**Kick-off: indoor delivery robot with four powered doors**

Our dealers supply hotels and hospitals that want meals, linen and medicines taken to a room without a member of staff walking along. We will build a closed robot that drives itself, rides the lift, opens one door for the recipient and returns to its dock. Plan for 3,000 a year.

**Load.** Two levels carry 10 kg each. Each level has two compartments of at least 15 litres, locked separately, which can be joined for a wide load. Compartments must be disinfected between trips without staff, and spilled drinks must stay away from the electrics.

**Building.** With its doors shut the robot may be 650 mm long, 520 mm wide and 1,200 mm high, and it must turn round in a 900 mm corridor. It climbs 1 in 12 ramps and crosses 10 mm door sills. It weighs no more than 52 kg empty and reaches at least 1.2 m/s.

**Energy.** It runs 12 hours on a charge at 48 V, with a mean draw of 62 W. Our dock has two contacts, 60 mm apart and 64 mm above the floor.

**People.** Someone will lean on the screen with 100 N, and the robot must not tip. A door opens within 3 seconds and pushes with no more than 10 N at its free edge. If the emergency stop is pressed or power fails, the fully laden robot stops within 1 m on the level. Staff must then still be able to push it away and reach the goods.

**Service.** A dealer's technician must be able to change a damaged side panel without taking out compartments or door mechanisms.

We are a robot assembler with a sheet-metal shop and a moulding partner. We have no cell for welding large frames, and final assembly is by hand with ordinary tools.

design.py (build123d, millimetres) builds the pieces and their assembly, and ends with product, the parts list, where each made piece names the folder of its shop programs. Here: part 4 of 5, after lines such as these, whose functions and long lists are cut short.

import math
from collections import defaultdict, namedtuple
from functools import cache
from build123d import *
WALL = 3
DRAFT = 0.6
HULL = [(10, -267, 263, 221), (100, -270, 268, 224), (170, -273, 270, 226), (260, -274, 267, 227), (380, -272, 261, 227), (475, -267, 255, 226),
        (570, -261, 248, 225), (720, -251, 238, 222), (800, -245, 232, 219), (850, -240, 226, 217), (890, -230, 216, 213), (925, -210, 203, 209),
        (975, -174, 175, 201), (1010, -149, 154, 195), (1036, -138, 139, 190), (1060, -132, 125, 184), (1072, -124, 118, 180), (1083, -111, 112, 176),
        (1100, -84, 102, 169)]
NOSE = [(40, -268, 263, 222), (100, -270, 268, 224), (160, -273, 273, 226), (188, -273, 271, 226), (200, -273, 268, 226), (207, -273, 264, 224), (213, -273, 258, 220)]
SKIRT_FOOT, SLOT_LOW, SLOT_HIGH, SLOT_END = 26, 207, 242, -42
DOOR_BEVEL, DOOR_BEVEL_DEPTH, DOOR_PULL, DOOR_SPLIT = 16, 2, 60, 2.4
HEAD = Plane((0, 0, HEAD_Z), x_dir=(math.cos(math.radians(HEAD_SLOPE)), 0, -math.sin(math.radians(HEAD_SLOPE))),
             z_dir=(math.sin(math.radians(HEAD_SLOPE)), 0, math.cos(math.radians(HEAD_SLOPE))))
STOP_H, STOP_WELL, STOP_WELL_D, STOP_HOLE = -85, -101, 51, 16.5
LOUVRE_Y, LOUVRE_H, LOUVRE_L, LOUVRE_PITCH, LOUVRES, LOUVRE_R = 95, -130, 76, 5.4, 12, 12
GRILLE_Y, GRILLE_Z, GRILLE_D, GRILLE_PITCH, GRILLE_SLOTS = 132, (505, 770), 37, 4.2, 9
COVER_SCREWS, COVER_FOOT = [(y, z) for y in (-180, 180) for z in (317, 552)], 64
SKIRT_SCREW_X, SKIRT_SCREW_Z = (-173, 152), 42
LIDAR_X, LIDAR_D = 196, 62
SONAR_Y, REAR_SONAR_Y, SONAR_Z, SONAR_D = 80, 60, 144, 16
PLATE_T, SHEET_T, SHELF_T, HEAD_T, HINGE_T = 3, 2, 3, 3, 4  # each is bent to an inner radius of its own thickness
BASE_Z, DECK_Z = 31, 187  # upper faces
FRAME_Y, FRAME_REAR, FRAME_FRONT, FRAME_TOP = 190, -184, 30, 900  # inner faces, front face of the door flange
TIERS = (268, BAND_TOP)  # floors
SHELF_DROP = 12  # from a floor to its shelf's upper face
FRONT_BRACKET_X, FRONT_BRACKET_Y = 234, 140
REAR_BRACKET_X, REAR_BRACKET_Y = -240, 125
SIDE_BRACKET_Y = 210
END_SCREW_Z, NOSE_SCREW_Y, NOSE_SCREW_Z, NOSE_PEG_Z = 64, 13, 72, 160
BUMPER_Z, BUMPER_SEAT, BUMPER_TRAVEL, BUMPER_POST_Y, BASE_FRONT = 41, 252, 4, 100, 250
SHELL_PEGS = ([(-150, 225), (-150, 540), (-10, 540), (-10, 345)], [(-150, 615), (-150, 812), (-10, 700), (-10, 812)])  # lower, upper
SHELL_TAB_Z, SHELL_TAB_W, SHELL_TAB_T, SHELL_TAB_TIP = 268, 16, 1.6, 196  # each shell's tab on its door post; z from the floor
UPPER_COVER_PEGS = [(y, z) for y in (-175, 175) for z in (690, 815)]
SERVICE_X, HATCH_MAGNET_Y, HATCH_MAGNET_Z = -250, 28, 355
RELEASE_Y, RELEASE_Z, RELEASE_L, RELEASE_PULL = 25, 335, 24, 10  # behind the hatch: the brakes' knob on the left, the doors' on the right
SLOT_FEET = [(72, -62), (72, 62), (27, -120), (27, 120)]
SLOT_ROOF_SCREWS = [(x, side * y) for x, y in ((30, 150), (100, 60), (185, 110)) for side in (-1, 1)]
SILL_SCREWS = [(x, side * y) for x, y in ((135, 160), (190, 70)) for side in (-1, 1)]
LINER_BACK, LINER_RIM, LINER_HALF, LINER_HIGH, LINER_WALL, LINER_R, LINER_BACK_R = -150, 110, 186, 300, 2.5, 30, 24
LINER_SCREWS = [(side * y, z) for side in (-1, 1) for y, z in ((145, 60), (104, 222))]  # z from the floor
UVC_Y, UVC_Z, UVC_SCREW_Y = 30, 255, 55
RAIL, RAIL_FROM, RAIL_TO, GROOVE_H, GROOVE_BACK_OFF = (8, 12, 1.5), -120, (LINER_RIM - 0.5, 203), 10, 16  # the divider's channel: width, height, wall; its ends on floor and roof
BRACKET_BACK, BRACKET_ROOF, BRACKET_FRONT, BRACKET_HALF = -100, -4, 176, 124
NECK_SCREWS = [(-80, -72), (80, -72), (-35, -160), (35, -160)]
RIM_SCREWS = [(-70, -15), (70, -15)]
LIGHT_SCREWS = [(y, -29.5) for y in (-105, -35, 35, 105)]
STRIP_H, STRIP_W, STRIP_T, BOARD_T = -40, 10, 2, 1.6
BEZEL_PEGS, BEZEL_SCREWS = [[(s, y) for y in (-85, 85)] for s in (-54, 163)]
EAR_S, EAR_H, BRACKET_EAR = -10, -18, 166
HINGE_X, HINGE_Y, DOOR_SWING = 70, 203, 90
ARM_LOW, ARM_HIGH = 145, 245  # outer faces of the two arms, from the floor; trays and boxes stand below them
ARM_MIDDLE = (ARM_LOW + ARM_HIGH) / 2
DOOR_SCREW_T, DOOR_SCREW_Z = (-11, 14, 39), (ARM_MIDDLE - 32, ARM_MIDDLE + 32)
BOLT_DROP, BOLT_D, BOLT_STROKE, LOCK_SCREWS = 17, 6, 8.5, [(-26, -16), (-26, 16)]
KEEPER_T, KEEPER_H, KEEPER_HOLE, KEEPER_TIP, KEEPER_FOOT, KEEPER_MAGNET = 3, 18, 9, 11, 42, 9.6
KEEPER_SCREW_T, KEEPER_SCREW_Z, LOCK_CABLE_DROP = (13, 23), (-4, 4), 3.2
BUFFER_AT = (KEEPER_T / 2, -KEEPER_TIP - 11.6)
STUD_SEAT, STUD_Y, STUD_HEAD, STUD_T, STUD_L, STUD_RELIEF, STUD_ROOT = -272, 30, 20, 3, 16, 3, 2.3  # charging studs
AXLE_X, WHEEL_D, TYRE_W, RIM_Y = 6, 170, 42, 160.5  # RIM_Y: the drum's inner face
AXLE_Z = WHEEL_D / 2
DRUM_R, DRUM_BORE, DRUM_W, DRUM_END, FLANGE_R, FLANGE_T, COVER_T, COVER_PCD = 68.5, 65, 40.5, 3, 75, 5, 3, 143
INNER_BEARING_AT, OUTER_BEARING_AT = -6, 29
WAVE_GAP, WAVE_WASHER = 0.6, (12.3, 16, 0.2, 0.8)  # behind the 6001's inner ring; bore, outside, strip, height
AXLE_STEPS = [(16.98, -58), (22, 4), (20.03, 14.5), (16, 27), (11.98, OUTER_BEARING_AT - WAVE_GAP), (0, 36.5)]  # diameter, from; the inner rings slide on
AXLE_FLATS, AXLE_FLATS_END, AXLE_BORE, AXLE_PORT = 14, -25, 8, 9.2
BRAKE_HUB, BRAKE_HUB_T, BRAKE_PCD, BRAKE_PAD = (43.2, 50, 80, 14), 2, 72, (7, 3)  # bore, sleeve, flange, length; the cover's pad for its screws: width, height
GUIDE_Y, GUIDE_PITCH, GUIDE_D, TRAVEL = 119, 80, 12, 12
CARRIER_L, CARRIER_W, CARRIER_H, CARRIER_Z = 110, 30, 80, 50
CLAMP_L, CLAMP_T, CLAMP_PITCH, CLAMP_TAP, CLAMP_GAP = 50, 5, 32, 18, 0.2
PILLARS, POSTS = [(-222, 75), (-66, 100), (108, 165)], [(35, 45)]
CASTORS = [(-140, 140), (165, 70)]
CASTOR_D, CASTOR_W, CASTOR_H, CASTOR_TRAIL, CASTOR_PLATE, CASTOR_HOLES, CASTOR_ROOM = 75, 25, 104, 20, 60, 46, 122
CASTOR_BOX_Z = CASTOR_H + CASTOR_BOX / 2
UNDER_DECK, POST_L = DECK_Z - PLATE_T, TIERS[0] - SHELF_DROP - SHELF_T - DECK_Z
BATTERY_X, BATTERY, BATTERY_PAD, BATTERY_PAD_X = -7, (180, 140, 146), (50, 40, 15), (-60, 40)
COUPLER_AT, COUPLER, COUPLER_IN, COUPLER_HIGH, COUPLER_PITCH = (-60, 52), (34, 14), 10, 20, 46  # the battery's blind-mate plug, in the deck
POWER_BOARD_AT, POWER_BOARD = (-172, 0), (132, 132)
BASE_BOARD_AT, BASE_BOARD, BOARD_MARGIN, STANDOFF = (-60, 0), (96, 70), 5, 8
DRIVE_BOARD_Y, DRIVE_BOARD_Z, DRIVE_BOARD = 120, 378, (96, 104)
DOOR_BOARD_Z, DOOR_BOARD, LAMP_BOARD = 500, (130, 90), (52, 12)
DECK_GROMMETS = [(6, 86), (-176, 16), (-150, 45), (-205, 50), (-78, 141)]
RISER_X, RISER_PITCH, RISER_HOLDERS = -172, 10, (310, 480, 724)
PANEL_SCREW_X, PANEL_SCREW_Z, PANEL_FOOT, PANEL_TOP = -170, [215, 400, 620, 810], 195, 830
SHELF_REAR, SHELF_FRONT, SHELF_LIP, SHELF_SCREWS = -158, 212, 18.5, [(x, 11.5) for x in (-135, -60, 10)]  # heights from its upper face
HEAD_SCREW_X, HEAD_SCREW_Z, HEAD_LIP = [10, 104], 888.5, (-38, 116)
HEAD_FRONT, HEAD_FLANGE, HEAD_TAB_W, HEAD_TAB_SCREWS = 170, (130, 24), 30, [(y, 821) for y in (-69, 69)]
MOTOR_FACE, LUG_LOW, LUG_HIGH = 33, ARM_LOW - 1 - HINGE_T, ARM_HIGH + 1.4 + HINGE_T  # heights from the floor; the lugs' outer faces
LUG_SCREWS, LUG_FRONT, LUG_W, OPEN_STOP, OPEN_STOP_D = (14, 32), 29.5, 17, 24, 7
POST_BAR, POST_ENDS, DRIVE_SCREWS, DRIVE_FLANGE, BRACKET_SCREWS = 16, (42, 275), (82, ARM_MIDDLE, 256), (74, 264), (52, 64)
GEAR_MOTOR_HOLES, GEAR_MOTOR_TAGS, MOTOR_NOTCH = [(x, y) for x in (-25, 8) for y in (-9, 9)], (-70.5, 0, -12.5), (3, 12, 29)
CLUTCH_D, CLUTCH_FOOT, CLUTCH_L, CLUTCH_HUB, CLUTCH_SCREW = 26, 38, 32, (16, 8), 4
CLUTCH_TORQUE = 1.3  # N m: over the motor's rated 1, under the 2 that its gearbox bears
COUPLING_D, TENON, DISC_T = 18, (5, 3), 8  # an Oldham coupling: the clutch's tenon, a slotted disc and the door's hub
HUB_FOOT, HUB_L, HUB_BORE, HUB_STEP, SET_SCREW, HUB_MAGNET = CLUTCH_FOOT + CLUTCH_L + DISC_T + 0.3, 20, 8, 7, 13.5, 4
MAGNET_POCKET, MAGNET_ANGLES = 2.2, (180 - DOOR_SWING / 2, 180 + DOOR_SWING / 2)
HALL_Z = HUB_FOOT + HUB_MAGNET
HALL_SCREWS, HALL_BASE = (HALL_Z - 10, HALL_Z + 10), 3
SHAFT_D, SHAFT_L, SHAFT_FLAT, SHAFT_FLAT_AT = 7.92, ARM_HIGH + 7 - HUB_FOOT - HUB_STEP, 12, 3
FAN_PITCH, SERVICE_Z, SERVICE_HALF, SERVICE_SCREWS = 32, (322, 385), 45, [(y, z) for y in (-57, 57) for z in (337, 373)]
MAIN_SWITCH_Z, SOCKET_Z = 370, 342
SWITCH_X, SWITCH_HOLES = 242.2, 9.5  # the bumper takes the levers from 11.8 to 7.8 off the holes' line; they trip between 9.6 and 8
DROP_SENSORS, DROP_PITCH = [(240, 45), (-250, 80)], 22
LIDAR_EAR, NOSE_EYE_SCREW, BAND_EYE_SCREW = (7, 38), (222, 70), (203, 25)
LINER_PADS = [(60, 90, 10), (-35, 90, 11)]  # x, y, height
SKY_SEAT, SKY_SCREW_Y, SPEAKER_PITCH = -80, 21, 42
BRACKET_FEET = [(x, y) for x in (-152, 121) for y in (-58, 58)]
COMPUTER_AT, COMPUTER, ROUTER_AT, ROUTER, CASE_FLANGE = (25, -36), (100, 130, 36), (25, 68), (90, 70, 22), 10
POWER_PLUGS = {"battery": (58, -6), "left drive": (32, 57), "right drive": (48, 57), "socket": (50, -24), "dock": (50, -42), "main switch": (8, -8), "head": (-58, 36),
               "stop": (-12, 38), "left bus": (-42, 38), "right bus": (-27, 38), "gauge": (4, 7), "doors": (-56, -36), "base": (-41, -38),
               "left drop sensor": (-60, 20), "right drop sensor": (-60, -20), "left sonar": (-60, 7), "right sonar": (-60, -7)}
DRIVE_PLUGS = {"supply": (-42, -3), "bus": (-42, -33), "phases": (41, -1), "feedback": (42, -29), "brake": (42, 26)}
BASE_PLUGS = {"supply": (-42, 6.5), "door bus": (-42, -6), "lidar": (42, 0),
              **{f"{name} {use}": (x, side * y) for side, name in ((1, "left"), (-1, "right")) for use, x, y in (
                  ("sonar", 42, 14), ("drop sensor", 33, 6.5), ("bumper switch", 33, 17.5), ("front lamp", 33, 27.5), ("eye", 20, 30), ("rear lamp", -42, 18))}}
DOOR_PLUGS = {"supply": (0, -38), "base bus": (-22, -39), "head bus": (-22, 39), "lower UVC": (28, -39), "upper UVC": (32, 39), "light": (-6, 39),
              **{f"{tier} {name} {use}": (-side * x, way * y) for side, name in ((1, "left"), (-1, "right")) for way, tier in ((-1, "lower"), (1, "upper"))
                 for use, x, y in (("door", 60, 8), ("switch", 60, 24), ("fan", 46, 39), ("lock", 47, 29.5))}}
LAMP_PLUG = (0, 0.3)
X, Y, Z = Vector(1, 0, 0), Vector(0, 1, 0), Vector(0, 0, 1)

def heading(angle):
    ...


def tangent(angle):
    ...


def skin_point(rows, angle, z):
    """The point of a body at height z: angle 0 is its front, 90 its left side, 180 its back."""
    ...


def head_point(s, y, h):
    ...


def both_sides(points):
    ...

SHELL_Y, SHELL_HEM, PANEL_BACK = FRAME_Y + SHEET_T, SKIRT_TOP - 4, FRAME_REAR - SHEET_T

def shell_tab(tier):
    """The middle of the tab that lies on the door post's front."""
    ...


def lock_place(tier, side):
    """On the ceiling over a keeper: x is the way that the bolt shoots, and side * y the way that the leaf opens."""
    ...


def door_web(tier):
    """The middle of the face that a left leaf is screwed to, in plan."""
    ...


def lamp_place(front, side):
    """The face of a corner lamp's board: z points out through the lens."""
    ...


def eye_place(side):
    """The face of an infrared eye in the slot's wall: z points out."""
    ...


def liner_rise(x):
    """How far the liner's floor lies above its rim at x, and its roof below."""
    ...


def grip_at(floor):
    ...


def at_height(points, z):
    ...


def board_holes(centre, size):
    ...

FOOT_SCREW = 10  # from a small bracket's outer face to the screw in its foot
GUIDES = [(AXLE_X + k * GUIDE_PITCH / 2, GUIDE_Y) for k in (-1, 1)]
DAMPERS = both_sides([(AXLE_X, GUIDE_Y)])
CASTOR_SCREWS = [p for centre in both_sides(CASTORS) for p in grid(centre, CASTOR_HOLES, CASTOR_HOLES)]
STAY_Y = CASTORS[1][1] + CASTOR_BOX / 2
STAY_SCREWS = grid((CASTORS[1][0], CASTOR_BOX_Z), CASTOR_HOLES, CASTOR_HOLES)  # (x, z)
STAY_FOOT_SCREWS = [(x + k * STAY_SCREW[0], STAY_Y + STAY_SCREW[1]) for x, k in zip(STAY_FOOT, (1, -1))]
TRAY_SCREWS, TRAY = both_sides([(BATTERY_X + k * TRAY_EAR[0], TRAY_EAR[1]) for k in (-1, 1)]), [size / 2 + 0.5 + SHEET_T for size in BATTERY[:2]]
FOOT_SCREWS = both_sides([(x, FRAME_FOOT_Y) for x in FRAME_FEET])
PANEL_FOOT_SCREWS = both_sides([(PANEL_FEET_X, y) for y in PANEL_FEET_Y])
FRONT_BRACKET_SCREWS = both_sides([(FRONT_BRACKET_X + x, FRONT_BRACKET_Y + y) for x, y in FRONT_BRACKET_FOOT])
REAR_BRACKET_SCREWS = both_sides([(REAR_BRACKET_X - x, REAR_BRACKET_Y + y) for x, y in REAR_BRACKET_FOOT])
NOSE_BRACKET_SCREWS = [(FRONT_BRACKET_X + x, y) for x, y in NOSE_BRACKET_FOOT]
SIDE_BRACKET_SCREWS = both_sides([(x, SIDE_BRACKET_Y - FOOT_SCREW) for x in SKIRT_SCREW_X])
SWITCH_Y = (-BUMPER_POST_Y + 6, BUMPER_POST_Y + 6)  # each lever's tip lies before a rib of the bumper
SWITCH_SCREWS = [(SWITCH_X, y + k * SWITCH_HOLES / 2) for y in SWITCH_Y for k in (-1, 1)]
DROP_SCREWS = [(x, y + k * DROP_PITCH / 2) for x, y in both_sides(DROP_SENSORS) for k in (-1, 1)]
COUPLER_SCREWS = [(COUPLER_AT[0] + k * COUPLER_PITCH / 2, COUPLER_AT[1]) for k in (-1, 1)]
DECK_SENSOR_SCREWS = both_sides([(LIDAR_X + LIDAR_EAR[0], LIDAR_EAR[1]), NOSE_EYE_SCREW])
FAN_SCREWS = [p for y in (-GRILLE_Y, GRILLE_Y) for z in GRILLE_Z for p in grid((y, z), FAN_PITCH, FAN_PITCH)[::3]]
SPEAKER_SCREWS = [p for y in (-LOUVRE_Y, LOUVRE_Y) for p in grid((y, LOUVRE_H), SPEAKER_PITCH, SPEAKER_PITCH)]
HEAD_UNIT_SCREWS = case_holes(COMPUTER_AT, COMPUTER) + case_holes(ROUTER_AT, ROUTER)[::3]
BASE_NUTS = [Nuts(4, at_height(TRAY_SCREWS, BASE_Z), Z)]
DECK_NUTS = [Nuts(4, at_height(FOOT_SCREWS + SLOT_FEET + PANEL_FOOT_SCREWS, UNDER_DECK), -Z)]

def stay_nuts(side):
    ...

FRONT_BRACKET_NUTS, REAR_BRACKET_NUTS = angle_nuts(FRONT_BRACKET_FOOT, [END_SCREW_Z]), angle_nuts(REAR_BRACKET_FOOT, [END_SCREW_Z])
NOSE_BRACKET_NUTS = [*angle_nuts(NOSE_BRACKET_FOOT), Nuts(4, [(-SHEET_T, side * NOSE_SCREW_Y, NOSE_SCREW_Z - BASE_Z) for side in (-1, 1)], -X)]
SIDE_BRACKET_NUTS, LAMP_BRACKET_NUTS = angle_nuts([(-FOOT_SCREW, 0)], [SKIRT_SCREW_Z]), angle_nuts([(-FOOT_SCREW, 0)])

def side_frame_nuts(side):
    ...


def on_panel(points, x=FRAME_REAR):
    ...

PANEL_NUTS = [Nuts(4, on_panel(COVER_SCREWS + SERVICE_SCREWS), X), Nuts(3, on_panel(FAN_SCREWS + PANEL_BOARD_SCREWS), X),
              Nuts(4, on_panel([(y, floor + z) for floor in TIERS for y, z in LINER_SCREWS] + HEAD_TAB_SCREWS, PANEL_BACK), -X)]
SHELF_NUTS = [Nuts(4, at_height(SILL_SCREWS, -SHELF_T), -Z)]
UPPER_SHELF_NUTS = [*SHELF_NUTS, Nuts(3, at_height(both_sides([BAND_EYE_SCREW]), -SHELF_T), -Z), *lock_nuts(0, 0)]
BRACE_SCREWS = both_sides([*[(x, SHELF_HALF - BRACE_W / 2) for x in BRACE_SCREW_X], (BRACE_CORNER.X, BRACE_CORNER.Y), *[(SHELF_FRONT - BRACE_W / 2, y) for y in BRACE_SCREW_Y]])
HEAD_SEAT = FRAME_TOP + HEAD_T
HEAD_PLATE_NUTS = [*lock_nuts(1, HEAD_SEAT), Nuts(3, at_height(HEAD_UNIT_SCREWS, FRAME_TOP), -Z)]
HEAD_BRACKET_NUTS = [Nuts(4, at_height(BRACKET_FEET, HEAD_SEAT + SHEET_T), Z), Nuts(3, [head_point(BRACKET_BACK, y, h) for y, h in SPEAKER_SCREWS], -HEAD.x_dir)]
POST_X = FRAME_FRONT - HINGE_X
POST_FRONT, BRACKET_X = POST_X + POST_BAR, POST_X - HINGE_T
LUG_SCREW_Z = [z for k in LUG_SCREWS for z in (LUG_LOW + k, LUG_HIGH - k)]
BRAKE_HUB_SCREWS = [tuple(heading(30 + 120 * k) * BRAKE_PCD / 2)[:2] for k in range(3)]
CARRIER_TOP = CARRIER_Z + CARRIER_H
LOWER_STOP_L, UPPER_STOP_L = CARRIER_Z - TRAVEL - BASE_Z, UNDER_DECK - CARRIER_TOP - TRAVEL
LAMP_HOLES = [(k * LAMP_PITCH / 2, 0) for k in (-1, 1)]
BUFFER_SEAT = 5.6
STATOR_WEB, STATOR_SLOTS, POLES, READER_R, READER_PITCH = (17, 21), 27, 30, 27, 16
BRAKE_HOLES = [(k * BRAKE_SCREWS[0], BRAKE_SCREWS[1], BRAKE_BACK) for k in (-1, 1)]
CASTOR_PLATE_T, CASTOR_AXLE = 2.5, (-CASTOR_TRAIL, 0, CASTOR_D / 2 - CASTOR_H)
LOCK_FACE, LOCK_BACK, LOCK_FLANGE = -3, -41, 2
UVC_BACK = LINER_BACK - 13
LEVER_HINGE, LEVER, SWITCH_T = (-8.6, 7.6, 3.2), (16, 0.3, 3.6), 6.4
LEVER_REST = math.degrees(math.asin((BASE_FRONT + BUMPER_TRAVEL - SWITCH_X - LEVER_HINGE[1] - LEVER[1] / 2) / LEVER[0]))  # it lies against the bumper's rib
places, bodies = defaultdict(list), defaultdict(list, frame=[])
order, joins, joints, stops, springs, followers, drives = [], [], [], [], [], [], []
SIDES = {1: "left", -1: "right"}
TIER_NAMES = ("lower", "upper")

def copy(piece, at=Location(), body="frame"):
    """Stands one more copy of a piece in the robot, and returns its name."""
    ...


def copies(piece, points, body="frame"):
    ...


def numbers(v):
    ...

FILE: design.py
def put(names, way=Z, travel=200, then=()):
    """It comes along way; then lists the moves that lead on from there into the open."""
    step = {"path": [numbers(move) for move in (Vector(way) * travel, *then)]} if then else {"from": numbers(way), "travel": travel}
    return {"put": [names] if isinstance(names, str) else names, **step}


def group(name, group_steps):
    """Builds a group aside; it is put in by its name."""
    order.append({"group": name, "steps": group_steps})
    return "@" + name


def fasten(piece, points, way=Z, body="frame", travel=30, then=()):
    """Screws whose heads bear at the points and face along way."""
    return put([copy(piece, Plane(Vector(p), z_dir=way), body) for p in points], way, travel, then)


def join(a, b, how):
    joins.append([a, b, how])
    return a


def joint(name, kind, on, at, axis, **more):
    joints.append({"name": name, "type": kind, "on": on, "moves": name, "at": numbers(at), "axis": numbers(axis), **more})


def with_nuts(piece, sets, at=Location()):
    """The steps that press a sheet's self-clinching nuts in."""
    sheet = copy(piece, at)
    nut = lambda size, p, way: join(copy(f"Press nut M{size}", at * Plane(Vector(p), z_dir=way).location), sheet, "press")
    return [put(sheet), *[put([nut(size, p, way) for p in points], (at * Pos(way)).position - at.position, 5) for size, points, way in sets]]


def nutted(piece, sets, at=Location(), more=()):
    """A sheet that gets its nuts aside, and what more lists."""
    return group(f"{piece.lower()} {len(places[piece]) + 1}", [*with_nuts(piece, sets, at), *more])


def grommets(cover, seats, way):
    """The grommets in a sheet that take a cover's pegs; the cover comes along way."""
    return put([join(copy("Peg grommet", Plane(Vector(p), z_dir=way)), f"{cover}-1", "press") for p in seats], way)


def mount_board(piece, plane, size):
    """A board on four standoffs; plane lies on the metal that carries it."""
    feet = [plane.from_local_coords(p) for p in board_holes((0, 0), size)]
    return [fasten("Standoff", feet, plane.z_dir), put(copy(piece, plane.offset(STANDOFF)), plane.z_dir, 50),
            fasten("Screw M3x6", [p + plane.z_dir * (STANDOFF + BOARD_T) for p in feet], plane.z_dir)]


def hub_plane(side):
    return Plane((AXLE_X, side * RIM_Y, AXLE_Z), x_dir=-X * side, z_dir=Y * side)


def wheel_unit(side):
    """A hub motor with its brake, clamped in the sprung and damped carrier that slides on the guide rods."""
    name, hub, out = SIDES[side], hub_plane(side), Y * side
    wheel, slide = f"{name} wheel", f"{name} suspension"
    drum, cover, axle, stator = copy("Drum", hub, wheel), copy("Hub cover", hub, wheel), copy("Axle", hub, slide), copy("Stator", hub, slide)
    bearing = lambda size, at, seat: [copy(f"Bearing {size} inner ring", hub.offset(at), slide), join(copy(f"Bearing {size} outer ring", hub.offset(at), wheel), seat, "press")]
    floating, locating = bearing(6001, OUTER_BEARING_AT, drum), bearing(6003, INNER_BEARING_AT, cover)
    join(locating[0], axle, "glue")  # retaining compound; the 6001 floats against its wave washer
    rotor = join(copy("Magnet ring", hub, wheel), drum, "glue")
    join(stator, axle, "press")
    sleeve_at = lambda p, way: put(join(copy("Lead sleeve", Plane(hub.from_local_coords(p), z_dir=way), slide), axle, "glue"), way, 10)
    rim = group(f"{name} rim", [put(drum), put(rotor, -out), put(floating, -out), put(join(copy("Tyre", hub, wheel), drum, "glue"), out)])
    lid = group(f"{name} hub cover", [
        put(cover), put(locating, out), put(join(copy("Encoder ring", hub, wheel), cover, "glue"), out), put(copy("Brake hub", hub, wheel), -out),
        fasten("Screw M3x8", [hub.from_local_coords(p) for p in at_height(BRAKE_HUB_SCREWS, -COVER_T - BRAKE_HUB_T)], -out, wheel)])
    motor = group(f"{name} hub motor", [
        put(axle), sleeve_at((0, 0, AXLE_STEPS[0][1] + 7), -out), sleeve_at((0, AXLE_BORE / 2, AXLE_PORT), hub.y_dir), put(stator, out), put(copy("Encoder reader", hub, slide), -out),
        fasten("Cap screw M2x10", [hub.from_local_coords((k * READER_PITCH / 2, -READER_R, STATOR_WEB[0] - 6)) for k in (-1, 1)], -out, slide),
        put(copy("Wave washer", hub.offset(OUTER_BEARING_AT - WAVE_GAP), slide), out, 30), put(rim, out), put(lid, -out),
        fasten("Screw M3x8", [hub.from_local_coords(heading(60 * k) * COVER_PCD / 2 - Z * COVER_T) for k in range(6)], -out, wheel), put(copy("Brake", hub, slide), -out)])

    y, seat = side * GUIDE_Y, AXLE_Z - AXLE_FLATS / 2 - CLAMP_T
    carrier = copy("Carrier", Pos(AXLE_X, y, CARRIER_Z), slide)
    bushes = {way: [join(copy("Guide bush", Plane((x, y, z), z_dir=-Z * way), slide), carrier, "glue") for x, _ in GUIDES] for z, way in ((CARRIER_TOP, 1), (CARRIER_Z, -1))}
    unit = group(f"{name} wheel unit", [
        put(carrier), put(bushes[1]), put(bushes[-1], -Z), put(motor, -Z), put(copy("Axle clamp", Pos(AXLE_X, y, seat), slide), -Z),
        fasten("Screw M6x20", [(AXLE_X + k * CLAMP_PITCH / 2, y, seat) for k in (-1, 1)], -Z, slide),
        fasten("Cap screw M4x35", [hub.from_local_coords(p) - out * CARRIER_W for p in BRAKE_HOLES], -out, slide, 50)])

    rods = copies("Guide rod", [(x, y, BASE_Z) for x, _ in GUIDES])
    lower = [join(copy("Lower stop", Pos(x, y, BASE_Z)), rod, "press") for (x, _), rod in zip(GUIDES, rods)]
    upper = [join(copy("Upper stop", Pos(x, y, UNDER_DECK - UPPER_STOP_L)), rod, "press") for (x, _), rod in zip(GUIDES, rods)]
    coils = copies("Wheel spring", [(x, y, CARRIER_TOP) for x, _ in GUIDES])
    springs.extend({"copy": coil, "from": [slide, [x, y, CARRIER_TOP]], "to": ["frame", [x, y, UNDER_DECK]]} for (x, _), coil in zip(GUIDES, coils))
    joint(slide, "slide", "frame", (AXLE_X, y, AXLE_Z), Z, range=[-TRAVEL, TRAVEL])
    joint(wheel, "hinge", slide, hub.origin, Y)
    stops.extend([{"joint": slide, "at": -TRAVEL, "between": [bushes[-1][0], lower[0]]}, {"joint": slide, "at": TRAVEL, "between": [bushes[1][0], upper[0]]}])
    drives.append({"joint": wheel, "by": [stator, rotor], "rated": 6, "peak": 14, "speed": 1010, "brake": True})
    damper = [copy("Damper", Pos(AXLE_X, y, CARRIER_TOP), slide), copy("Damper rod", Pos(AXLE_X, y, UNDER_DECK))]
    rear, front = [fasten("Flange screw M6x12", [(x, y, BASE_Z - PLATE_T)], -Z) for x, _ in GUIDES]  # the front one is tightened once the carrier has lined its rod up
    return [put(rods), rear, put(lower), put(unit, Z, 260), front, put(damper), put(upper), put(coils)]


def switch_plane(y):
    return Plane((SWITCH_X, y, BASE_Z), x_dir=-Y, z_dir=Z)


def corner_lamps(front):
    """Each lens is screwed to its board and bracket; the bracket is screwed from under the base."""
    work, feet = [], []
    for side, name in SIDES.items():
        lamp, title = lamp_place(front, side), f"{'Front' if front else 'Rear'} lens {name}"
        way, back = lamp.z_dir, lamp.offset(-BOARD_T)
        work.append(put(group(title.lower(), [
            *with_nuts("Lamp bracket", LAMP_BRACKET_NUTS, Plane((back.origin.X, back.origin.Y, BASE_Z), x_dir=way).location), put(copy("Lamp board", back), way),
            put(copy(title), way), fasten("Tapping screw 2.9x13", [back.offset(-SHEET_T).from_local_coords(p) for p in LAMP_HOLES], -way)]), way, 90))
        feet.append(lamp.origin - way * (BOARD_T + FOOT_SCREW))
    return [*work, fasten("Screw M4x8", [(p.X, p.Y, BASE_Z - PLATE_T) for p in feet], -Z)]


def bumper_unit():
    bar, pins = copy("Bumper", body="bumper"), [(side * FRONT_BRACKET_Y, BUMPER_Z) for side in SIDES]
    inserts = [join(copy("Insert M5", Plane((BUMPER_SEAT, y, z), z_dir=-X), "bumper"), bar, "press") for y, z in pins]  # knurled and set hot
    coils = [copy("Bumper spring", Plane((FRONT_BRACKET_X, y, z), z_dir=X)) for y, z in pins]
    springs.extend({"copy": coil, "from": ["frame", [FRONT_BRACKET_X, y, z]], "to": ["bumper", [BUMPER_SEAT, y, z]]} for coil, (y, z) in zip(coils, pins))
    joint("bumper", "slide", "frame", (BUMPER_SEAT, 0, BUMPER_Z), -X, range=[0, BUMPER_TRAVEL])  # a knock at one corner cocks it, and works that switch alone
    stops.extend([{"joint": "bumper", "at": 0, "between": ["Shoulder screw-1", "Front bracket-2"]}, {"joint": "bumper", "at": BUMPER_TRAVEL, "between": [bar, "Base plate-1"]}])
    return [put(coils, X, 60), put(group("bumper", [put(bar), put(inserts, -X)]), X, 120),
            fasten("Shoulder screw", [(BUMPER_SEAT, y, z) for y, z in pins], -X, "bumper", 40)]


def lower_base():
    """The base plate with everything that stands on it."""
    under = BASE_Z - PLATE_T
    work = [*with_nuts("Base plate", BASE_NUTS), put(copies("Pillar", at_height(both_sides(PILLARS), BASE_Z))), fasten("Screw M6x16", at_height(both_sides(PILLARS), under), -Z),
            *mount_board("Power board", Plane((*POWER_BOARD_AT, BASE_Z)), POWER_BOARD),
            *[put(nutted("Front bracket", FRONT_BRACKET_NUTS, Pos(x, y, BASE_Z), [grommets("Nose", [(x, y, NOSE_PEG_Z)], X)]))
              for x, y in both_sides([(FRONT_BRACKET_X, FRONT_BRACKET_Y)])],
            put(nutted("Nose bracket", NOSE_BRACKET_NUTS, Pos(FRONT_BRACKET_X, 0, BASE_Z))),
            *[put(nutted("Rear bracket", REAR_BRACKET_NUTS, Pos(REAR_BRACKET_X, side * REAR_BRACKET_Y, BASE_Z) * Rot(0, 0, 180))) for side in SIDES],
            *[put(nutted("Side bracket", SIDE_BRACKET_NUTS, Pos(x, side * SIDE_BRACKET_Y, BASE_Z) * Rot(0, 0, side * 90))) for x in SKIRT_SCREW_X for side in SIDES],
            fasten("Screw M4x8", at_height(FRONT_BRACKET_SCREWS + NOSE_BRACKET_SCREWS + REAR_BRACKET_SCREWS + SIDE_BRACKET_SCREWS, under), -Z),
            put(copies("Drop sensor", at_height(both_sides(DROP_SENSORS), BASE_Z))), fasten("Screw M3x8", at_height(DROP_SCREWS, under), -Z)]
    for side, y in zip((-1, 1), SWITCH_Y):
        name = f"{SIDES[side]} bumper switch"
        lever = copy("Bumper switch lever", switch_plane(y), name)
        work.append(put([copy("Bumper switch", switch_plane(y)), lever]))
        joint(name, "hinge", "frame", switch_plane(y).from_local_coords(LEVER_HINGE), -Z, range=[0, round(LEVER_REST, 1)])
        followers.append({"joint": name, "between": [lever, "Bumper-1"], "toward": -1})
    return [*work, fasten("Cap screw M2x10", at_height(SWITCH_SCREWS, BASE_Z + SWITCH_T)), *corner_lamps(True), *corner_lamps(False), *bumper_unit(),
            *wheel_unit(1), *wheel_unit(-1)]


CASTOR_NAMES = [f"{end} {SIDES[side]} castor" for end in ("rear", "front") for side in (-1, 1)]


def deck_unit():
    """The deck, with the castors under it, and the battery's plug and the sensors' board on it."""
    castors = []
    for name, (x, y) in zip(CASTOR_NAMES, both_sides(CASTORS)):
        at, axle = Pos(x, y, CASTOR_H), Vector(x, y, CASTOR_H) + Vector(CASTOR_AXLE)
        castors.append(put([copy("Castor plate", at), copy("Castor fork", at, name), copy("Castor wheel", Plane(axle, z_dir=Y), f"{name} wheel")], -Z))
        joint(name, "hinge", "frame", at.position, Z)
        joint(f"{name} wheel", "hinge", name, axle, Y)
    boxes = [copy("Castor box", Pos(x, y, CASTOR_BOX_Z) * Rot(0, 0, 180 * (y < 0))) for x, y in both_sides(CASTORS)]
    stays = [step for side, name in SIDES.items() for step in (put(nutted(f"Castor stay {name}", stay_nuts(side)), Y * side),
                                                               fasten("Screw M5x8", [(x, side * (STAY_Y + PLATE_T), z) for x, z in STAY_SCREWS], Y * side))]
    deck = group("deck", [
        *with_nuts("Deck", DECK_NUTS), put(copies("Grommet", at_height(both_sides(DECK_GROMMETS), DECK_Z))),
        put(boxes, -Z), fasten("Screw M5x8", at_height(CASTOR_SCREWS, DECK_Z)),
        *castors, fasten("Screw M5x8", at_height(CASTOR_SCREWS, CASTOR_H - CASTOR_PLATE_T), -Z, travel=110), *stays,
        put(copies("Post", at_height(both_sides(POSTS), DECK_Z))), fasten("Screw M6x16", at_height(both_sides(POSTS), UNDER_DECK), -Z)])
    return [put(deck, Z, 220), fasten("Flange screw M6x12", at_height(both_sides(GUIDES), DECK_Z)), fasten("Screw M6x16", at_height(both_sides(PILLARS), DECK_Z)),
            fasten("Screw M5x8", at_height(both_sides(STAY_FOOT_SCREWS), BASE_Z - PLATE_T), -Z),
            fasten("Screw M4x8", at_height(DAMPERS, DECK_Z)), put(copy("Battery plug", Pos(*COUPLER_AT, DECK_Z))), fasten("Screw M3x6", at_height(COUPLER_SCREWS, DECK_Z + 3)),
            *mount_board("Base board", Plane((*BASE_BOARD_AT, DECK_Z)), BASE_BOARD)]


def on_back(x, y, z):
    """A plane that faces the robot's rear, with its y upward."""
    return Plane((x, y, z), x_dir=-Y, z_dir=-X)


def from_inside(piece, points, y, travel=20, then=()):
    """Screws at (x, z) in both side walls, driven outward."""
    return [fasten(piece, [(x, side * y, z) for x, z in points], -Y * side, travel=travel, then=then) for side in SIDES]


def release(title, side):
    """A pull knob behind the hatch, which works without power. Its cables only pull, so the coils move brakes and bolts without it."""
    face, name = on_back(SERVICE_X, side * RELEASE_Y, RELEASE_Z), title.lower()
    joint(name, "slide", "frame", face.origin, -X, range=[0, RELEASE_PULL])
    return [put([copy(title, face), copy(f"{title} knob", face, name)], -X), put(copy(f"{title} nut", face.offset(-SHEET_T - 2)), X)]


def side_frame(side):
    pegs = [grommets(f"{tier.capitalize()} shell {SIDES[side]}", [(x, side * SHELL_Y, z) for x, z in seats], Y * side) for tier, seats in zip(TIER_NAMES, SHELL_PEGS)]
    return put(nutted(f"Side frame {SIDES[side]}", side_frame_nuts(side), more=pegs))

def upper_frame():
    """Side frames, rear panel, the lidar's slot and both shelves."""
    socket = on_back(SERVICE_X + SHEET_T, 0, SOCKET_Z)
    service = group("service bracket", [
        put(bracket := copy("Service bracket")), put(join(copy("Main switch", on_back(SERVICE_X, 0, MAIN_SWITCH_Z)), bracket, "snap"), -X),
        put(copy("Charging socket", socket), X), put(copy("Charging socket nut", socket.offset(SHEET_T)), -X), *release("Brake release", 1), *release("Door release", -1)])
    panel = group("rear panel", [
        *with_nuts("Rear panel", PANEL_NUTS), grommets("Upper cover", on_panel(UPPER_COVER_PEGS, PANEL_BACK), -X),
        put([join(copy("Cable holder", Pos(FRAME_REAR, 0, z)), "Rear panel-1", "glue") for z in RISER_HOLDERS], X),
        put([copy("Fan", on_back(PANEL_BACK, side * GRILLE_Y, z)) for z in GRILLE_Z for side in SIDES], -X),
        fasten("Screw M3x16", [(PANEL_BACK - 10, y, z) for y, z in FAN_SCREWS], -X), *mount_board("Door board", on_back(PANEL_BACK, 0, DOOR_BOARD_Z), DOOR_BOARD),
        *[step for side in SIDES for step in mount_board("Drive board", on_back(PANEL_BACK, side * DRIVE_BOARD_Y, DRIVE_BOARD_Z), DRIVE_BOARD)],
        put(service, -X), fasten("Screw M4x6", [(PANEL_BACK - SHEET_T, y, z) for y, z in SERVICE_SCREWS], -X, travel=80)])
    floor = copy("Slot floor")
    slot = group("slot floor", [put(floor), *[put(join(copy("Infrared eye", eye_place(side)), floor, "glue"), -eye_place(side).z_dir, 40) for side in SIDES]])
    lidar = Pos(LIDAR_X, 0, DECK_Z)
    lidar_parts = [copy("Lidar base", lidar), copy("Lidar head", lidar, "lidar")]
    joint("lidar", "hinge", "frame", lidar.position, Z)
    drives.append({"joint": "lidar", "by": lidar_parts, "rated": 0.01, "peak": 0.02, "speed": 5400, "brake": False})
    work = [*map(side_frame, SIDES), fasten("Screw M4x8", at_height(FOOT_SCREWS, DECK_Z + SHEET_T), travel=12),
            put(panel, -X), fasten("Screw M4x8", at_height(PANEL_FOOT_SCREWS, DECK_Z + SHEET_T)),
            *from_inside("Screw M4x6", [(PANEL_SCREW_X, z) for z in PANEL_SCREW_Z], FRAME_Y - SHEET_T),
            put(slot, Z, 3.5, [X * 330]), fasten("Screw M4x25", at_height(SLOT_FEET, SLOT_LOW)),
            put(lidar_parts), put(copy("Nose camera")), fasten("Screw M3x8", at_height(DECK_SENSOR_SCREWS, UNDER_DECK), -Z, travel=170)]
    for k, (tier, level, nuts) in enumerate(zip(TIER_NAMES, TIERS, (SHELF_NUTS, UPPER_SHELF_NUTS)), 1):
        top = level - SHELF_DROP
        shelf = with_nuts("Shelf", nuts, Pos(0, 0, top))
        pads = [join(copy(f"Liner pad {high}", Plane((x, side * y, top), z_dir=-Z)), f"Shelf-{k}", "glue") for x, y, high in LINER_PADS for side in SIDES]
        if tier == "lower":
            below = [put(copy("Slot roof"), -Z), fasten("Tapping screw 2.9x9.5", at_height(SLOT_ROOF_SCREWS, top))]
        else:
            below = [put(copy("Shelf brace", Pos(0, 0, top - SHELF_T)), -Z), fasten("Screw M4x8", at_height(BRACE_SCREWS, top))]
        work += [put(group(f"{tier} shelf", [*shelf, put(pads), *below]), X, 450), *from_inside("Screw M4x8", [(x, top + z) for x, z in SHELF_SCREWS], FRAME_Y - SHELF_T)]
    return [*work, fasten("Screw M6x16", at_height(both_sides(POSTS), TIERS[0] - SHELF_DROP))]


def head_back(s, y, h):
    """A plane in the head that faces its back."""
    return Plane(head_point(s, y, h), x_dir=-Y, z_dir=-HEAD.x_dir)


def over_roof(points, h):
    return [head_point(s, y, BRACKET_ROOF + h) for s, y in points]


def head_unit():
    up, back, inside = HEAD.z_dir, -HEAD.x_dir, BRACKET_BACK + SHEET_T
    behind = lambda points, s=inside: [head_point(s, y, h) for y, h in points]
    button = head_back(STOP_WELL, 0, STOP_H)
    neck = group("neck", [put(copy("Neck")), put([copy("Stop button body", button), copy("Stop button head", button, "stop button")], back),
                          put(copy("Stop button nut", button.offset(-6)), -back), put(copy("Stop button contacts", button), -back)])
    joint("stop button", "slide", "frame", button.origin, -back, range=[0, 4])
    light = group("light rail", [put(rail := copy("Light rail", HEAD)), put(join(copy("Light strip", HEAD), rail, "glue"), back)])
    crown = group("head bracket", [
        *with_nuts("Head bracket", HEAD_BRACKET_NUTS), put([copy("Speaker", head_back(inside, side * LOUVRE_Y, LOUVRE_H)) for side in SIDES], -back, 60),
        fasten("Screw M3x6", behind(SPEAKER_SCREWS, inside + 2), -back, travel=50),
        grommets("Bezel", over_roof(BEZEL_PEGS, 0), up),
        *[grommets(f"Upper shell {name}", [head_point(EAR_S, side * BRACKET_EAR, EAR_H)], Y * side) for side, name in SIDES.items()],
        put([copy("Sky camera"), copy("Camera sleeve")], up), fasten("Screw M3x6", over_roof(both_sides([(SKY_SEAT, SKY_SCREW_Y)]), -SHEET_T), -up),
        put(neck, back, 300), fasten("Tapping screw 2.9x13", behind(NECK_SCREWS), -back),
        put(light, back, 250), put(copy("Light bar"), back, 250), fasten("Tapping screw 2.9x13", behind(LIGHT_SCREWS), -back),
        put(copy("Head rim"), back), fasten("Tapping screw 2.9x13", behind(RIM_SCREWS), -back)])
    head = group("head", [*with_nuts("Head plate", HEAD_PLATE_NUTS), put(crown, Z, 300), fasten("Screw M4x8", at_height(BRACKET_FEET, FRAME_TOP), -Z)])
    return [put(head, Z, 150), *from_inside("Screw M4x8", [(x, HEAD_SCREW_Z) for x in HEAD_SCREW_X], FRAME_Y - HEAD_T),
            fasten("Screw M4x8", on_panel(HEAD_TAB_SCREWS, FRAME_REAR + HEAD_T), X)]


def head_top():
    """Computer and router go in from above. The bezel, with the screen bonded in, covers their screws; its own two are reached from behind the open upper doors."""
    up, bezel = HEAD.z_dir, copy("Bezel")
    tape = join(copy("Screen tape", HEAD), bezel, "glue")
    top = group("bezel", [put(bezel), put(tape, up), put(join(copy("Screen", HEAD), tape, "glue"), up)])
    return [put([copy("Computer", Pos(*COMPUTER_AT, HEAD_SEAT)), copy("Router", Pos(*ROUTER_AT, HEAD_SEAT))], Z, 220),
            fasten("Screw M3x8", at_height(HEAD_UNIT_SCREWS, HEAD_SEAT + SHEET_T), travel=220),
            put(top, up), fasten("Tapping screw 2.9x13", over_roof(BEZEL_SCREWS, -SHEET_T), -up, travel=95, then=[X * 200])]


def sonar_plane(side):
    return Plane((skin_point(NOSE, math.degrees(math.asin(SONAR_Y / 226)), SONAR_Z).X, side * SONAR_Y, SONAR_Z), z_dir=X)


def rear_sonar_plane(side):
    return Plane((skin_point(HULL, 180 - math.degrees(math.asin(REAR_SONAR_Y / 226)), SONAR_Z).X, side * REAR_SONAR_Y, SONAR_Z), z_dir=-X)


def outer_shells():
    """Each side shell is pushed on by its pegs, and screwed to its door post from behind the open door. The nose covers the lower ones' fingers."""
    work = [put(copy(f"{tier} shell {name}"), Y * side) for tier in ("Upper", "Lower") for side, name in SIDES.items()]
    tabs = [(tab.X + SHELL_TAB_T / 2, side * tab.Y, tab.Z) for tab in map(shell_tab, range(len(TIERS))) for side in SIDES]
    nose = group("nose", [put(shell := copy("Nose")), put([join(copy("Sonar", sonar_plane(side)), shell, "glue") for side in SIDES], -X)])
    return [*work, fasten("Screw M4x8", tabs, X, travel=200),
            put(nose, X), fasten("Screw M4x8", [(FRONT_BRACKET_X + WALL, side * NOSE_SCREW_Y, NOSE_SCREW_Z) for side in SIDES], X, travel=50)]


def guard_place(level, side):
    return Plane((LINER_RIM, side * (LINER_HALF - LINER_WALL), level + ARM_MIDDLE), x_dir=heading(side * DRAFT), z_dir=heading(side * (DRAFT - 90)))


def liner_unit(tier, level):
    at, liner = Pos(0, 0, level), copy("Liner", Pos(0, 0, level))
    guards = [put(join(copy("Hinge guard", guard_place(level, side)), liner, "glue"), -Y * side, 20, [X * 150]) for side in SIDES]
    rails = [put(join(copy("Floor rail", Pos(RAIL_FROM, 0, level + liner_rise(RAIL_FROM)) * Rot(0, DRAFT, 0)), liner, "glue"), Z, 20, [X * 300]),
             put(join(copy("Roof rail", Pos(RAIL_FROM, 0, level + LINER_HIGH - liner_rise(RAIL_FROM)) * Rot(0, -DRAFT, 0) * Rot(180, 0, 0)), liner, "glue"), -Z, 20, [X * 300])]
    tub = group(f"{tier} liner", [put(liner), *guards, *rails, put(copy("UVC module", at), -X),
                                  fasten("Tapping screw 2.9x9.5", [(UVC_BACK, side * UVC_SCREW_Y, level + UVC_Z) for side in SIDES], -X)])
    return [put(tub, X, 480), fasten("Screw M4x8", [(FRAME_REAR + WALL, y, level + z) for y, z in LINER_SCREWS], X, travel=480)]


def door_drive(tier, level, side):
    """A door's post with its gear motor, slip clutch, end switch, lugs and cranked hinge. It is fitted and wired before the side shell."""
    door, at = f"{tier} {SIDES[side]} door", Pos(HINGE_X, side * HINGE_Y, level)
    here = lambda points: [at.position + Vector(p) for p in points]
    shut = at * Rot(0, 0, -side * DOOR_SWING / 2)  # the flats' place with the door shut
    flat = heading(-side * DOOR_SWING / 2)
    motor = [copy("Gear motor", at * Pos(0, 0, MOTOR_FACE)), copy("Gear motor shaft", shut * Pos(0, 0, MOTOR_FACE), door)]
    clutch = [copy(piece, shut * Pos(0, 0, CLUTCH_FOOT), door) for piece in ("Clutch hub", "Clutch")]  # it turns as one until it slips
    disc, hub = copy("Coupling disc", shut * Pos(0, 0, CLUTCH_FOOT + CLUTCH_L), door), copy("Door hub", shut * Pos(0, 0, HUB_FOOT), door)
    magnet = join(copy("Magnet 4x2", Plane(at.position + Y * side * (COUPLING_D / 2 - MAGNET_POCKET) + Z * HALL_Z, z_dir=Y * side), door), hub, "glue")
    arm = copy("Long door arm" if tier == "lower" else "Door arm", at if side > 0 else at * Pos(0, 0, ARM_LOW + ARM_HIGH) * Rot(180, 0, 0), door)
    hinge = group(f"{door} hinge", [put(arm), put(join(copy("Door shaft", shut * Pos(0, 0, HUB_FOOT + HUB_STEP), door), arm, "weld"))])
    gearing = group(f"{door} motor", [
        put(copy("Motor bracket", at)), put(motor, -Z), fasten("Screw M3x8", here(at_height(GEAR_MOTOR_HOLES, MOTOR_FACE + HINGE_T))),
        put(clutch), fasten("Set screw M4x5", here([flat * (2.5 + 5) + Z * (CLUTCH_FOOT + CLUTCH_SCREW)]), flat, door, 12),
        put(disc), put(group(f"{door} hub", [put(hub), put(magnet, Y * side, 20)]))])

    def lug(z, way):
        face = Plane(at.position + Z * z, x_dir=X, z_dir=way)
        bracket, inner = copy("Door lug", face), face.offset(HINGE_T)
        stop = copy("Cap screw M4x6", inner.location * Pos(OPEN_STOP, 0, 0))
        stops.append({"joint": door, "at": DOOR_SWING, "between": [arm, stop]})
        unit = group(f"{door} lug {z:.0f}", [put(bracket), put(join(copy("Door bush", inner), bracket, "press"), way), put(stop, way, 30)])
        return put(unit)

    drive = group(f"{door} drive", [  # the lugs' screws are tightened once the shaft has lined both bushes up
        put(copy("Door post", at)), put(copy("Hall switch", at), X), fasten("Screw M4x8", here((POST_FRONT + HALL_BASE, 0, z) for z in HALL_SCREWS), X),
        put(gearing, -Z), fasten("Screw M5x16", here((BRACKET_X, 0, z) for z in BRACKET_SCREWS), -X),
        lug(LUG_LOW, Z), put(hinge, Z, 220), lug(LUG_HIGH, -Z), fasten("Sunk screw M5x20", here((POST_X, 0, z) for z in LUG_SCREW_Z), -X),
        fasten("Set screw M4x5", here([flat * (SHAFT_FLAT_AT + 5) + Z * (HUB_FOOT + SET_SCREW)]), flat, door, 12)])
    joint(door, "hinge", "frame", at.position, Z * side, range=[0, DOOR_SWING], after={f"{door} lock": BOLT_STROKE})
    drives.append({"joint": door, "by": motor, "rated": 1, "peak": CLUTCH_TORQUE, "speed": 48, "brake": False})  # no brake: its worm holds it
    return [put(drive, X, 300), fasten("Screw M5x12", here((POST_X - SHEET_T, 0, z) for z in DRIVE_SCREWS), -X, travel=20, then=[Y * side * 50])]


def door_leaf(tier, level, side):
    """The lock and its buffer under the ceiling, then the leaf with its keeper. The motor drives the keeper on to the buffer, and the bolt finds its hole."""
    door, flip = f"{tier} {SIDES[side]} door", lambda v: Vector(v.X, side * v.Y, v.Z)
    way, run, place = heading(DOOR_PULL), heading(DOOR_PULL - 90), lock_place(TIER_NAMES.index(tier), side)
    hung = lambda t, n, drop: place.from_local_coords((t, side * n, -drop))
    lock = [copy("Lock", place), copy("Lock bolt", place, f"{door} lock")]
    joint(f"{door} lock", "slide", "frame", hung(0, 0, BOLT_DROP), -place.x_dir, range=[0, BOLT_STROKE])
    drives.append({"joint": f"{door} lock", "by": lock, "rated": 1, "peak": 8, "speed": 200, "brake": False})
    buffer = [copy(piece, Pos(hung(*BUFFER_AT, 0))) for piece in ("Buffer", "Buffer washer")]
    keeper = copy("Keeper", Plane(hung(0, 0, BOLT_DROP), x_dir=place.x_dir, z_dir=Z * side), door)
    stops.append({"joint": door, "at": 0, "between": [keeper, buffer[0]]})
    skin = copy(f"{tier.capitalize()} door {SIDES[side]}", body=door)
    lip = join(copy(f"{tier.capitalize()} lip {SIDES[side]}", body=door), skin, "glue")
    magnet = join(copy("Magnet 4x2", Plane(hung(0, KEEPER_MAGNET, BOLT_DROP), z_dir=place.x_dir), door), keeper, "glue")
    catch = group(f"{door} keeper", [put(keeper), put(magnet, -place.x_dir, 20)])
    leaf = group(f"{door} leaf", [put(skin), put(lip, Vector(0, -side, 1 if tier == "lower" else -1).normalized(), 40), put(catch, -flip(way), 80),
                                  fasten("Tapping screw 2.9x13", [hung(t, KEEPER_FOOT - KEEPER_T, BOLT_DROP + z) for t in KEEPER_SCREW_T for z in KEEPER_SCREW_Z], -flip(way), door, 80)])
    heads = [flip(door_web(TIER_NAMES.index(tier)) + Z * (level + z) + run * t - way * HINGE_T) for t in DOOR_SCREW_T for z in DOOR_SCREW_Z]
    return [put(lock, -Z, 40, [X * 200]), fasten("Screw M4x8", [hung(t, n, LOCK_FLANGE) for t, n in LOCK_SCREWS], -Z, travel=40),
            put(buffer, -Z, 40, [X * 200]), fasten("Screw M5x12", [hung(*BUFFER_AT, BUFFER_SEAT)], -Z, travel=40),
            {**put(leaf, flip(way)), "aside": {lock[1]: numbers(-place.x_dir * BOLT_STROKE)}}, fasten("Tapping screw 2.9x13", heads, -flip(way), door, 45, [-Y * side * 45])]


LEVELS = list(zip(TIER_NAMES, TIERS))


def cargo_tiers():
    """Liners, door drives, band and sill."""
    work = [step for tier, level in LEVELS for step in liner_unit(tier, level)]
    work += [step for tier, level in LEVELS for side in SIDES for step in door_drive(tier, level, side)]
    work += [put(copy("Band camera"), X), fasten("Screw M3x8", at_height(both_sides([BAND_EYE_SCREW]), TIERS[1] - SHELF_DROP + 3))]
    for title, level in zip(("Sill", "Band"), TIERS):
        work.append(put(group(title.lower(), [put(step := copy(title)), put(join(copy("Sill seal", Pos(0, 0, level)), step, "glue"), -X)]), X))
    return [*work, fasten("Screw M4x8", [p for level in TIERS for p in at_height(SILL_SCREWS, level - SHELF_DROP + WALL)])]


def doors():
    """Dividers, locks and leaves."""
    work = []
    for k, (tier, level) in enumerate(LEVELS, 1):
        plate = join(copy(f"{tier.capitalize()} divider", Pos(0, 0, level)), f"Floor rail-{k}", "rests")
        grip = join(copy("Divider grip", Plane(grip_at(level) + Z * level, z_dir=Y)), plate, "glue")
        work.append(put(group(f"{tier} divider", [put(plate), put(grip, Y, 50)]), X, 450))
    return work + [step for tier, level in LEVELS for side in SIDES for step in door_leaf(tier, level, side)]


TERMINAL_X = STUD_SEAT + 8.6


def rear_end():
    """Both covers, the hatch and the skirts."""
    lid, sides = copy("Hatch", body="hatch"), list(SIDES)
    magnets = [join(copy("Magnet 6x3", on_back(SERVICE_X, side * HATCH_MAGNET_Y, HATCH_MAGNET_Z), "hatch"), lid, "glue") for side in sides]
    joint("hatch", "slide", "frame", (SERVICE_X, 0, HATCH_MAGNET_Z), -X, range=[0, 60], loose=True, holds_by=[magnets[0], "Service bracket-1"])
    studs = lambda x: [(x, side * STUD_Y, END_SCREW_Z) for side in sides]
    skirt = group("rear skirt", [
        put(copy("Rear skirt")), fasten("Charging stud", studs(STUD_SEAT), -X), fasten("Washer M6", studs(STUD_SEAT + 4), X), fasten("Thin nut M6", studs(STUD_SEAT + 5.6), X),
        put([copy("Ring terminal", Plane(p, x_dir=Z, z_dir=X)) for p in studs(TERMINAL_X)], X, 30), fasten("Nut M6", studs(TERMINAL_X + 0.8), X)])
    cover = group("lower cover", [put(shell := copy("Lower cover")), put([join(copy("Sonar", rear_sonar_plane(side)), shell, "glue") for side in sides], X)])
    work = [put(copy("Upper cover"), -X), put(cover, -X), fasten("Screw M4x8", [(PANEL_BACK - WALL, y, z) for y, z in COVER_SCREWS], -X, travel=90),
            put(group("hatch", [put(lid), put(magnets, X)]), -X),
            put(skirt, -X), fasten("Screw M4x8", [(REAR_BRACKET_X - WALL, side * REAR_BRACKET_Y, END_SCREW_Z) for side in sides], -X, travel=50),
            put(copy("Front skirt"), X), fasten("Screw M4x8", [(FRONT_BRACKET_X + WALL, side * FRONT_BRACKET_Y, END_SCREW_Z) for side in sides], X, travel=50)]
    for side, name in SIDES.items():
        work += [put(copy(f"Side skirt {name}"), Y * side), fasten("Screw M4x8", [(x, side * (SIDE_BRACKET_Y + WALL), SKIRT_SCREW_Z) for x in SKIRT_SCREW_X], Y * side)]
    return work


def battery_unit():
    """The battery goes in last, from below, on to its plug. The tray squeezes its foam pads against the deck by a third."""
    seat = BASE_Z - PLATE_T
    pack = copy("Battery", Pos(BATTERY_X, 0, seat))
    pads = [join(copy("Battery pad", Pos(x, 0, seat + BATTERY[2])), pack, "glue") for x in BATTERY_PAD_X]
    unit = group("battery", [put(copy("Battery tray", Pos(BATTERY_X, 0, seat - SHEET_T))), put(pack), put(pads)])
    return [put(unit, -Z), fasten("Screw M4x8", at_height(TRAY_SCREWS, seat - SHEET_T), -Z)]


for stage in (lower_base, deck_unit, upper_frame, head_unit, cargo_tiers, outer_shells, head_top, doors, rear_end, battery_unit):
    order.extend(stage())


# ================================================================ harness
CABLE_BEND, PLUG_HIGH = 3.6, 7  # radius in diameters; where a lead enters its plug above the board
NOTCH_X, RISER_TOP, SOCKET_ROW = -138, 868, HEAD_SEAT + 14
BOWDEN_D, BOWDEN_BEND, BOWDEN_X = 3, 8, -163  # the release cables run behind the liners
RED, DARK, GREY, BLUE = "red rubber", "black rubber", "grey rubber", "blue rubber"


def cable(d, finish, *corners, moving="frame", until=0, bend=CABLE_BEND):
    """A lead along a run of rounded corners. Up to corner until it rides on moving; from there it hangs in a free loop to the next corner."""
    points = [Vector(p) for p in corners]
    ways = [(b - a).normalized() for a, b in zip(points, points[1:])]
    through = [(points[0], ways[0])]
    for p, a, b in zip(points[1:], ways, ways[1:]):
        reach = bend * d * tangent(a.get_angle(b) / 2)
        through += [(p - a * reach, a), (p + b * reach, b)]
    through.append((points[-1], ways[-1]))
    if until:
        del through[2 * until:2 * until + 2]
    return {"d": d, "finish": finish, "through": [[moving if k < 2 * until else "frame", numbers(p), numbers(way)] for k, (p, way) in enumerate(through)]}


def alongside(corners, offset):
    """The run that keeps an offset from another one through all its bends."""
    points = [Vector(p) for p in corners]
    ways = [(b - a).normalized() for a, b in zip(points, points[1:])]
    run = []
    for p, a, b in zip(points, ways[:1] + ways, ways + ways[-1:]):
        offset -= a * offset.dot(a + b) / a.dot(a + b)
        run.append(p + offset)
    return run


def twin(*corners, d=1.2):
    """A red and a black wire, side by side."""
    a, b, c = map(Vector, corners[:3])
    return [cable(d, finish, *alongside(corners, (b - a).cross(c - b).normalized() * k * 0.52 * d)) for k, finish in ((1, RED), (-1, DARK))]


def plug(board, at, rise, shift=Vector()):
    """A lead's first two corners: in its plug, and rise above it."""
    start = board.from_local_coords((*at, BOARD_T + PLUG_HIGH)) + shift
    return [start, start + board.z_dir * rise]


def through_deck(grommet, side, x, y, low, high):
    at = DECK_GROMMETS[grommet]
    return [(at[0] + x, side * at[1] + y, z) for z in (low, high)]


def drive_plug(side, name, rise, shift=Vector()):
    return plug(on_back(PANEL_BACK - STANDOFF, side * DRIVE_BOARD_Y, DRIVE_BOARD_Z), DRIVE_PLUGS[name], rise, shift)


def from_below(ends, z):
    """A lead's last corners: up from z, and into a plug on the rear panel."""
    return [(ends[1].X, ends[1].Y, z), *ends[::-1]]


def power_plug(name, rise, shift=Vector()):
    return plug(Plane((*POWER_BOARD_AT, BASE_Z + STANDOFF)), POWER_PLUGS[name], rise, shift)


def base_plug(name, rise, shift=Vector()):
    return plug(Plane((*BASE_BOARD_AT, DECK_Z + STANDOFF)), BASE_PLUGS[name], rise, shift)


def door_plug(name, rise, shift=Vector()):
    return plug(on_back(PANEL_BACK - STANDOFF, 0, DOOR_BOARD_Z), DOOR_PLUGS[name], rise, shift)


def lamp_plug(face):
    """Up from the plug on a lamp board's face, and back over its bracket."""
    return [face.from_local_coords((LAMP_PLUG[0], v, h)) for v, h in ((3, 2.5), (13, 2.5), (13, -20), (50, -20))]


def from_release(side, y, z):
    """A Bowden cable's first two corners: in its knob's body, and inside the rear panel."""
    return [(x, side * RELEASE_Y + y * (BOWDEN_D + 0.1) / 2, RELEASE_Z + z * (BOWDEN_D + 0.1) / 2) for x in (SERVICE_X + RELEASE_L, BOWDEN_X)]


def computer_socket(end, k, reach):
    """Into socket k of the computer's front (1) or back (-1)."""
    x = COMPUTER_AT[0] + end * (COMPUTER[0] / 2 - 2)
    return [(x + end * out, COMPUTER_AT[1] + 22 * k, SOCKET_ROW) for out in (reach, 0)]


def into_head(y):
    return [(RISER_X, y, RISER_TOP), (NOTCH_X, y, SOCKET_ROW)]


def supply_leads():
    pack = lambda y, z, u, v: [(COUPLER_AT[0] - COUPLER[0] / 2, COUPLER_AT[1] + y, DECK_Z + z), *through_deck(2, 1, u, v, DECK_Z + z, 150)][::-1]
    leads = [cable(2.5, GREY, *power_plug("gauge", 50), *pack(0, 17, -2.5, 0)),
             cable(3, GREY, *power_plug("base", 35), *through_deck(2, -1, 0, 4, 160, 217), *base_plug("supply", 13)[::-1]),
             cable(4, DARK, *power_plug("head", 50), *through_deck(1, 1, -3, -2, 160, 215), (RISER_X, 10, 250), *into_head(10), *computer_socket(-1, 1, 22)),
             cable(4, DARK, *power_plug("doors", 50), *through_deck(1, -1, -2, -4, 160, 228), (RISER_X, -10, 262), (RISER_X, -10, 402), (-222, 0, 432), *door_plug("supply", 19)[::-1])]
    for k, finish in ((1, RED), (-1, DARK)):
        stud = Vector(TERMINAL_X + 2, k * STUD_Y, END_SCREW_Z + 21.5)
        leads += [
            cable(3.5, finish, *power_plug("battery", 25, Y * k * 3.6), *pack(k * 4, 13, 1.5, k * 2.5)),
            cable(3, finish, stud, stud + Z * (16 - 2 * k), (-236, k * 3 - 54, 101.5 - 3 * k), *power_plug("dock", 53 - 3 * k, -X * k * 2.5)[::-1]),
            cable(2.4, finish, *power_plug("socket", 50, -X * k * 2.5), *through_deck(1, -1, 3.5, k * 1.3, 160, 215), (-216, k * 3.8 - 8, 262),
                  (-216, k * 3.8, SOCKET_Z), (SERVICE_X + SHEET_T + 12, k * 3.8, SOCKET_Z)),
            cable(2.4, RED, *power_plug("main switch", 50, X * k * 2), *through_deck(1, -1, -2, k * 1.3 + 3.5, 160, 210), (-204, k * 3.5, 232),
                  (-204, k * 3.5, MAIN_SWITCH_Z), (SERVICE_X + 17, k * 3.5, MAIN_SWITCH_Z))]
    riser = [*through_deck(1, 1, 3, 3, 150, 205), (RISER_X, 30, 228), *into_head(30)]
    for k, (tag, contact) in enumerate(((-1, -1), (1, -1), (-1, 1), (1, 1))):  # each of the stop button's contacts has its own pair
        leads.append(cable(1.4, RED, *power_plug("stop", 50, X * (k - 1.5) * 2.5), *alongside(riser, Vector(tag, contact, 0) * 0.75),
                           *[head_point(STOP_WELL + s, contact * 4.4, STOP_H + h) for s, h in ((49 + 2 * tag, -38), (49 + 2 * tag, tag * 6.65), (34, tag * 6.65))]))
    for side, name in SIDES.items():
        leads += [cable(5, DARK, *power_plug(f"{name} drive", 36), *through_deck(3, side, 0, 2 * side, 160, 262), *from_below(drive_plug(side, "supply", 27), 315)),
                  cable(2.5, GREY, *power_plug(f"{name} bus", 40), *through_deck(3, side, 0, -3.5 * side, 160, 280), *from_below(drive_plug(side, "bus", 10), 325))]
    return leads


def motor_leads(side):
    """Three phases and the feedback lead pass through the axle; a loop gives them the suspension's travel."""
    hub, (x, y), slide = hub_plane(side), DECK_GROMMETS[0], f"{SIDES[side]} suspension"
    inside = lambda points: [hub.from_local_coords(p) for p in points]
    axis, y = AXLE_Z - 0.85, side * y
    trunk = [*inside([(0, 21, AXLE_PORT + 0.6), (0, -0.85, AXLE_PORT + 0.6)]), (x, y, axis), (x + 36, y, axis), (x + 36, y, 140), (x, y, 140)]
    wire = lambda u, v: alongside([*trunk, (x, y, 240), (-236, y, 240), (-236, y, 275)], hub.x_dir * u * 1.15 + hub.z_dir * v * 1.1)
    leads = [cable(2, finish, *inside([(*tuple(heading(90 - 14 * k) * 36)[:2], 11)]), *wire(u, v), *from_below(drive_plug(side, "phases", 20 + 2.5 * k, Z * k * 3.96), 320), moving=slide, until=4)
             for k, u, v, finish in ((-1, -1, -1, BLUE), (0, -1, 1, "green rubber"), (1, 1, 1, "yellow rubber"))]
    return [*leads, cable(2, GREY, *inside([(5, -READER_R, 6), (22, -READER_R, 6), (22, 21, 8)]), *wire(1, -1), *from_below(drive_plug(side, "feedback", 12), 320), moving=slide, until=6),
            {"d": 1.5, "finish": GREY, "through": [[slide, numbers(p), numbers(-hub.x_dir)] for p in inside([(-5, -READER_R, 6), (-30, -READER_R, 6)])]}]
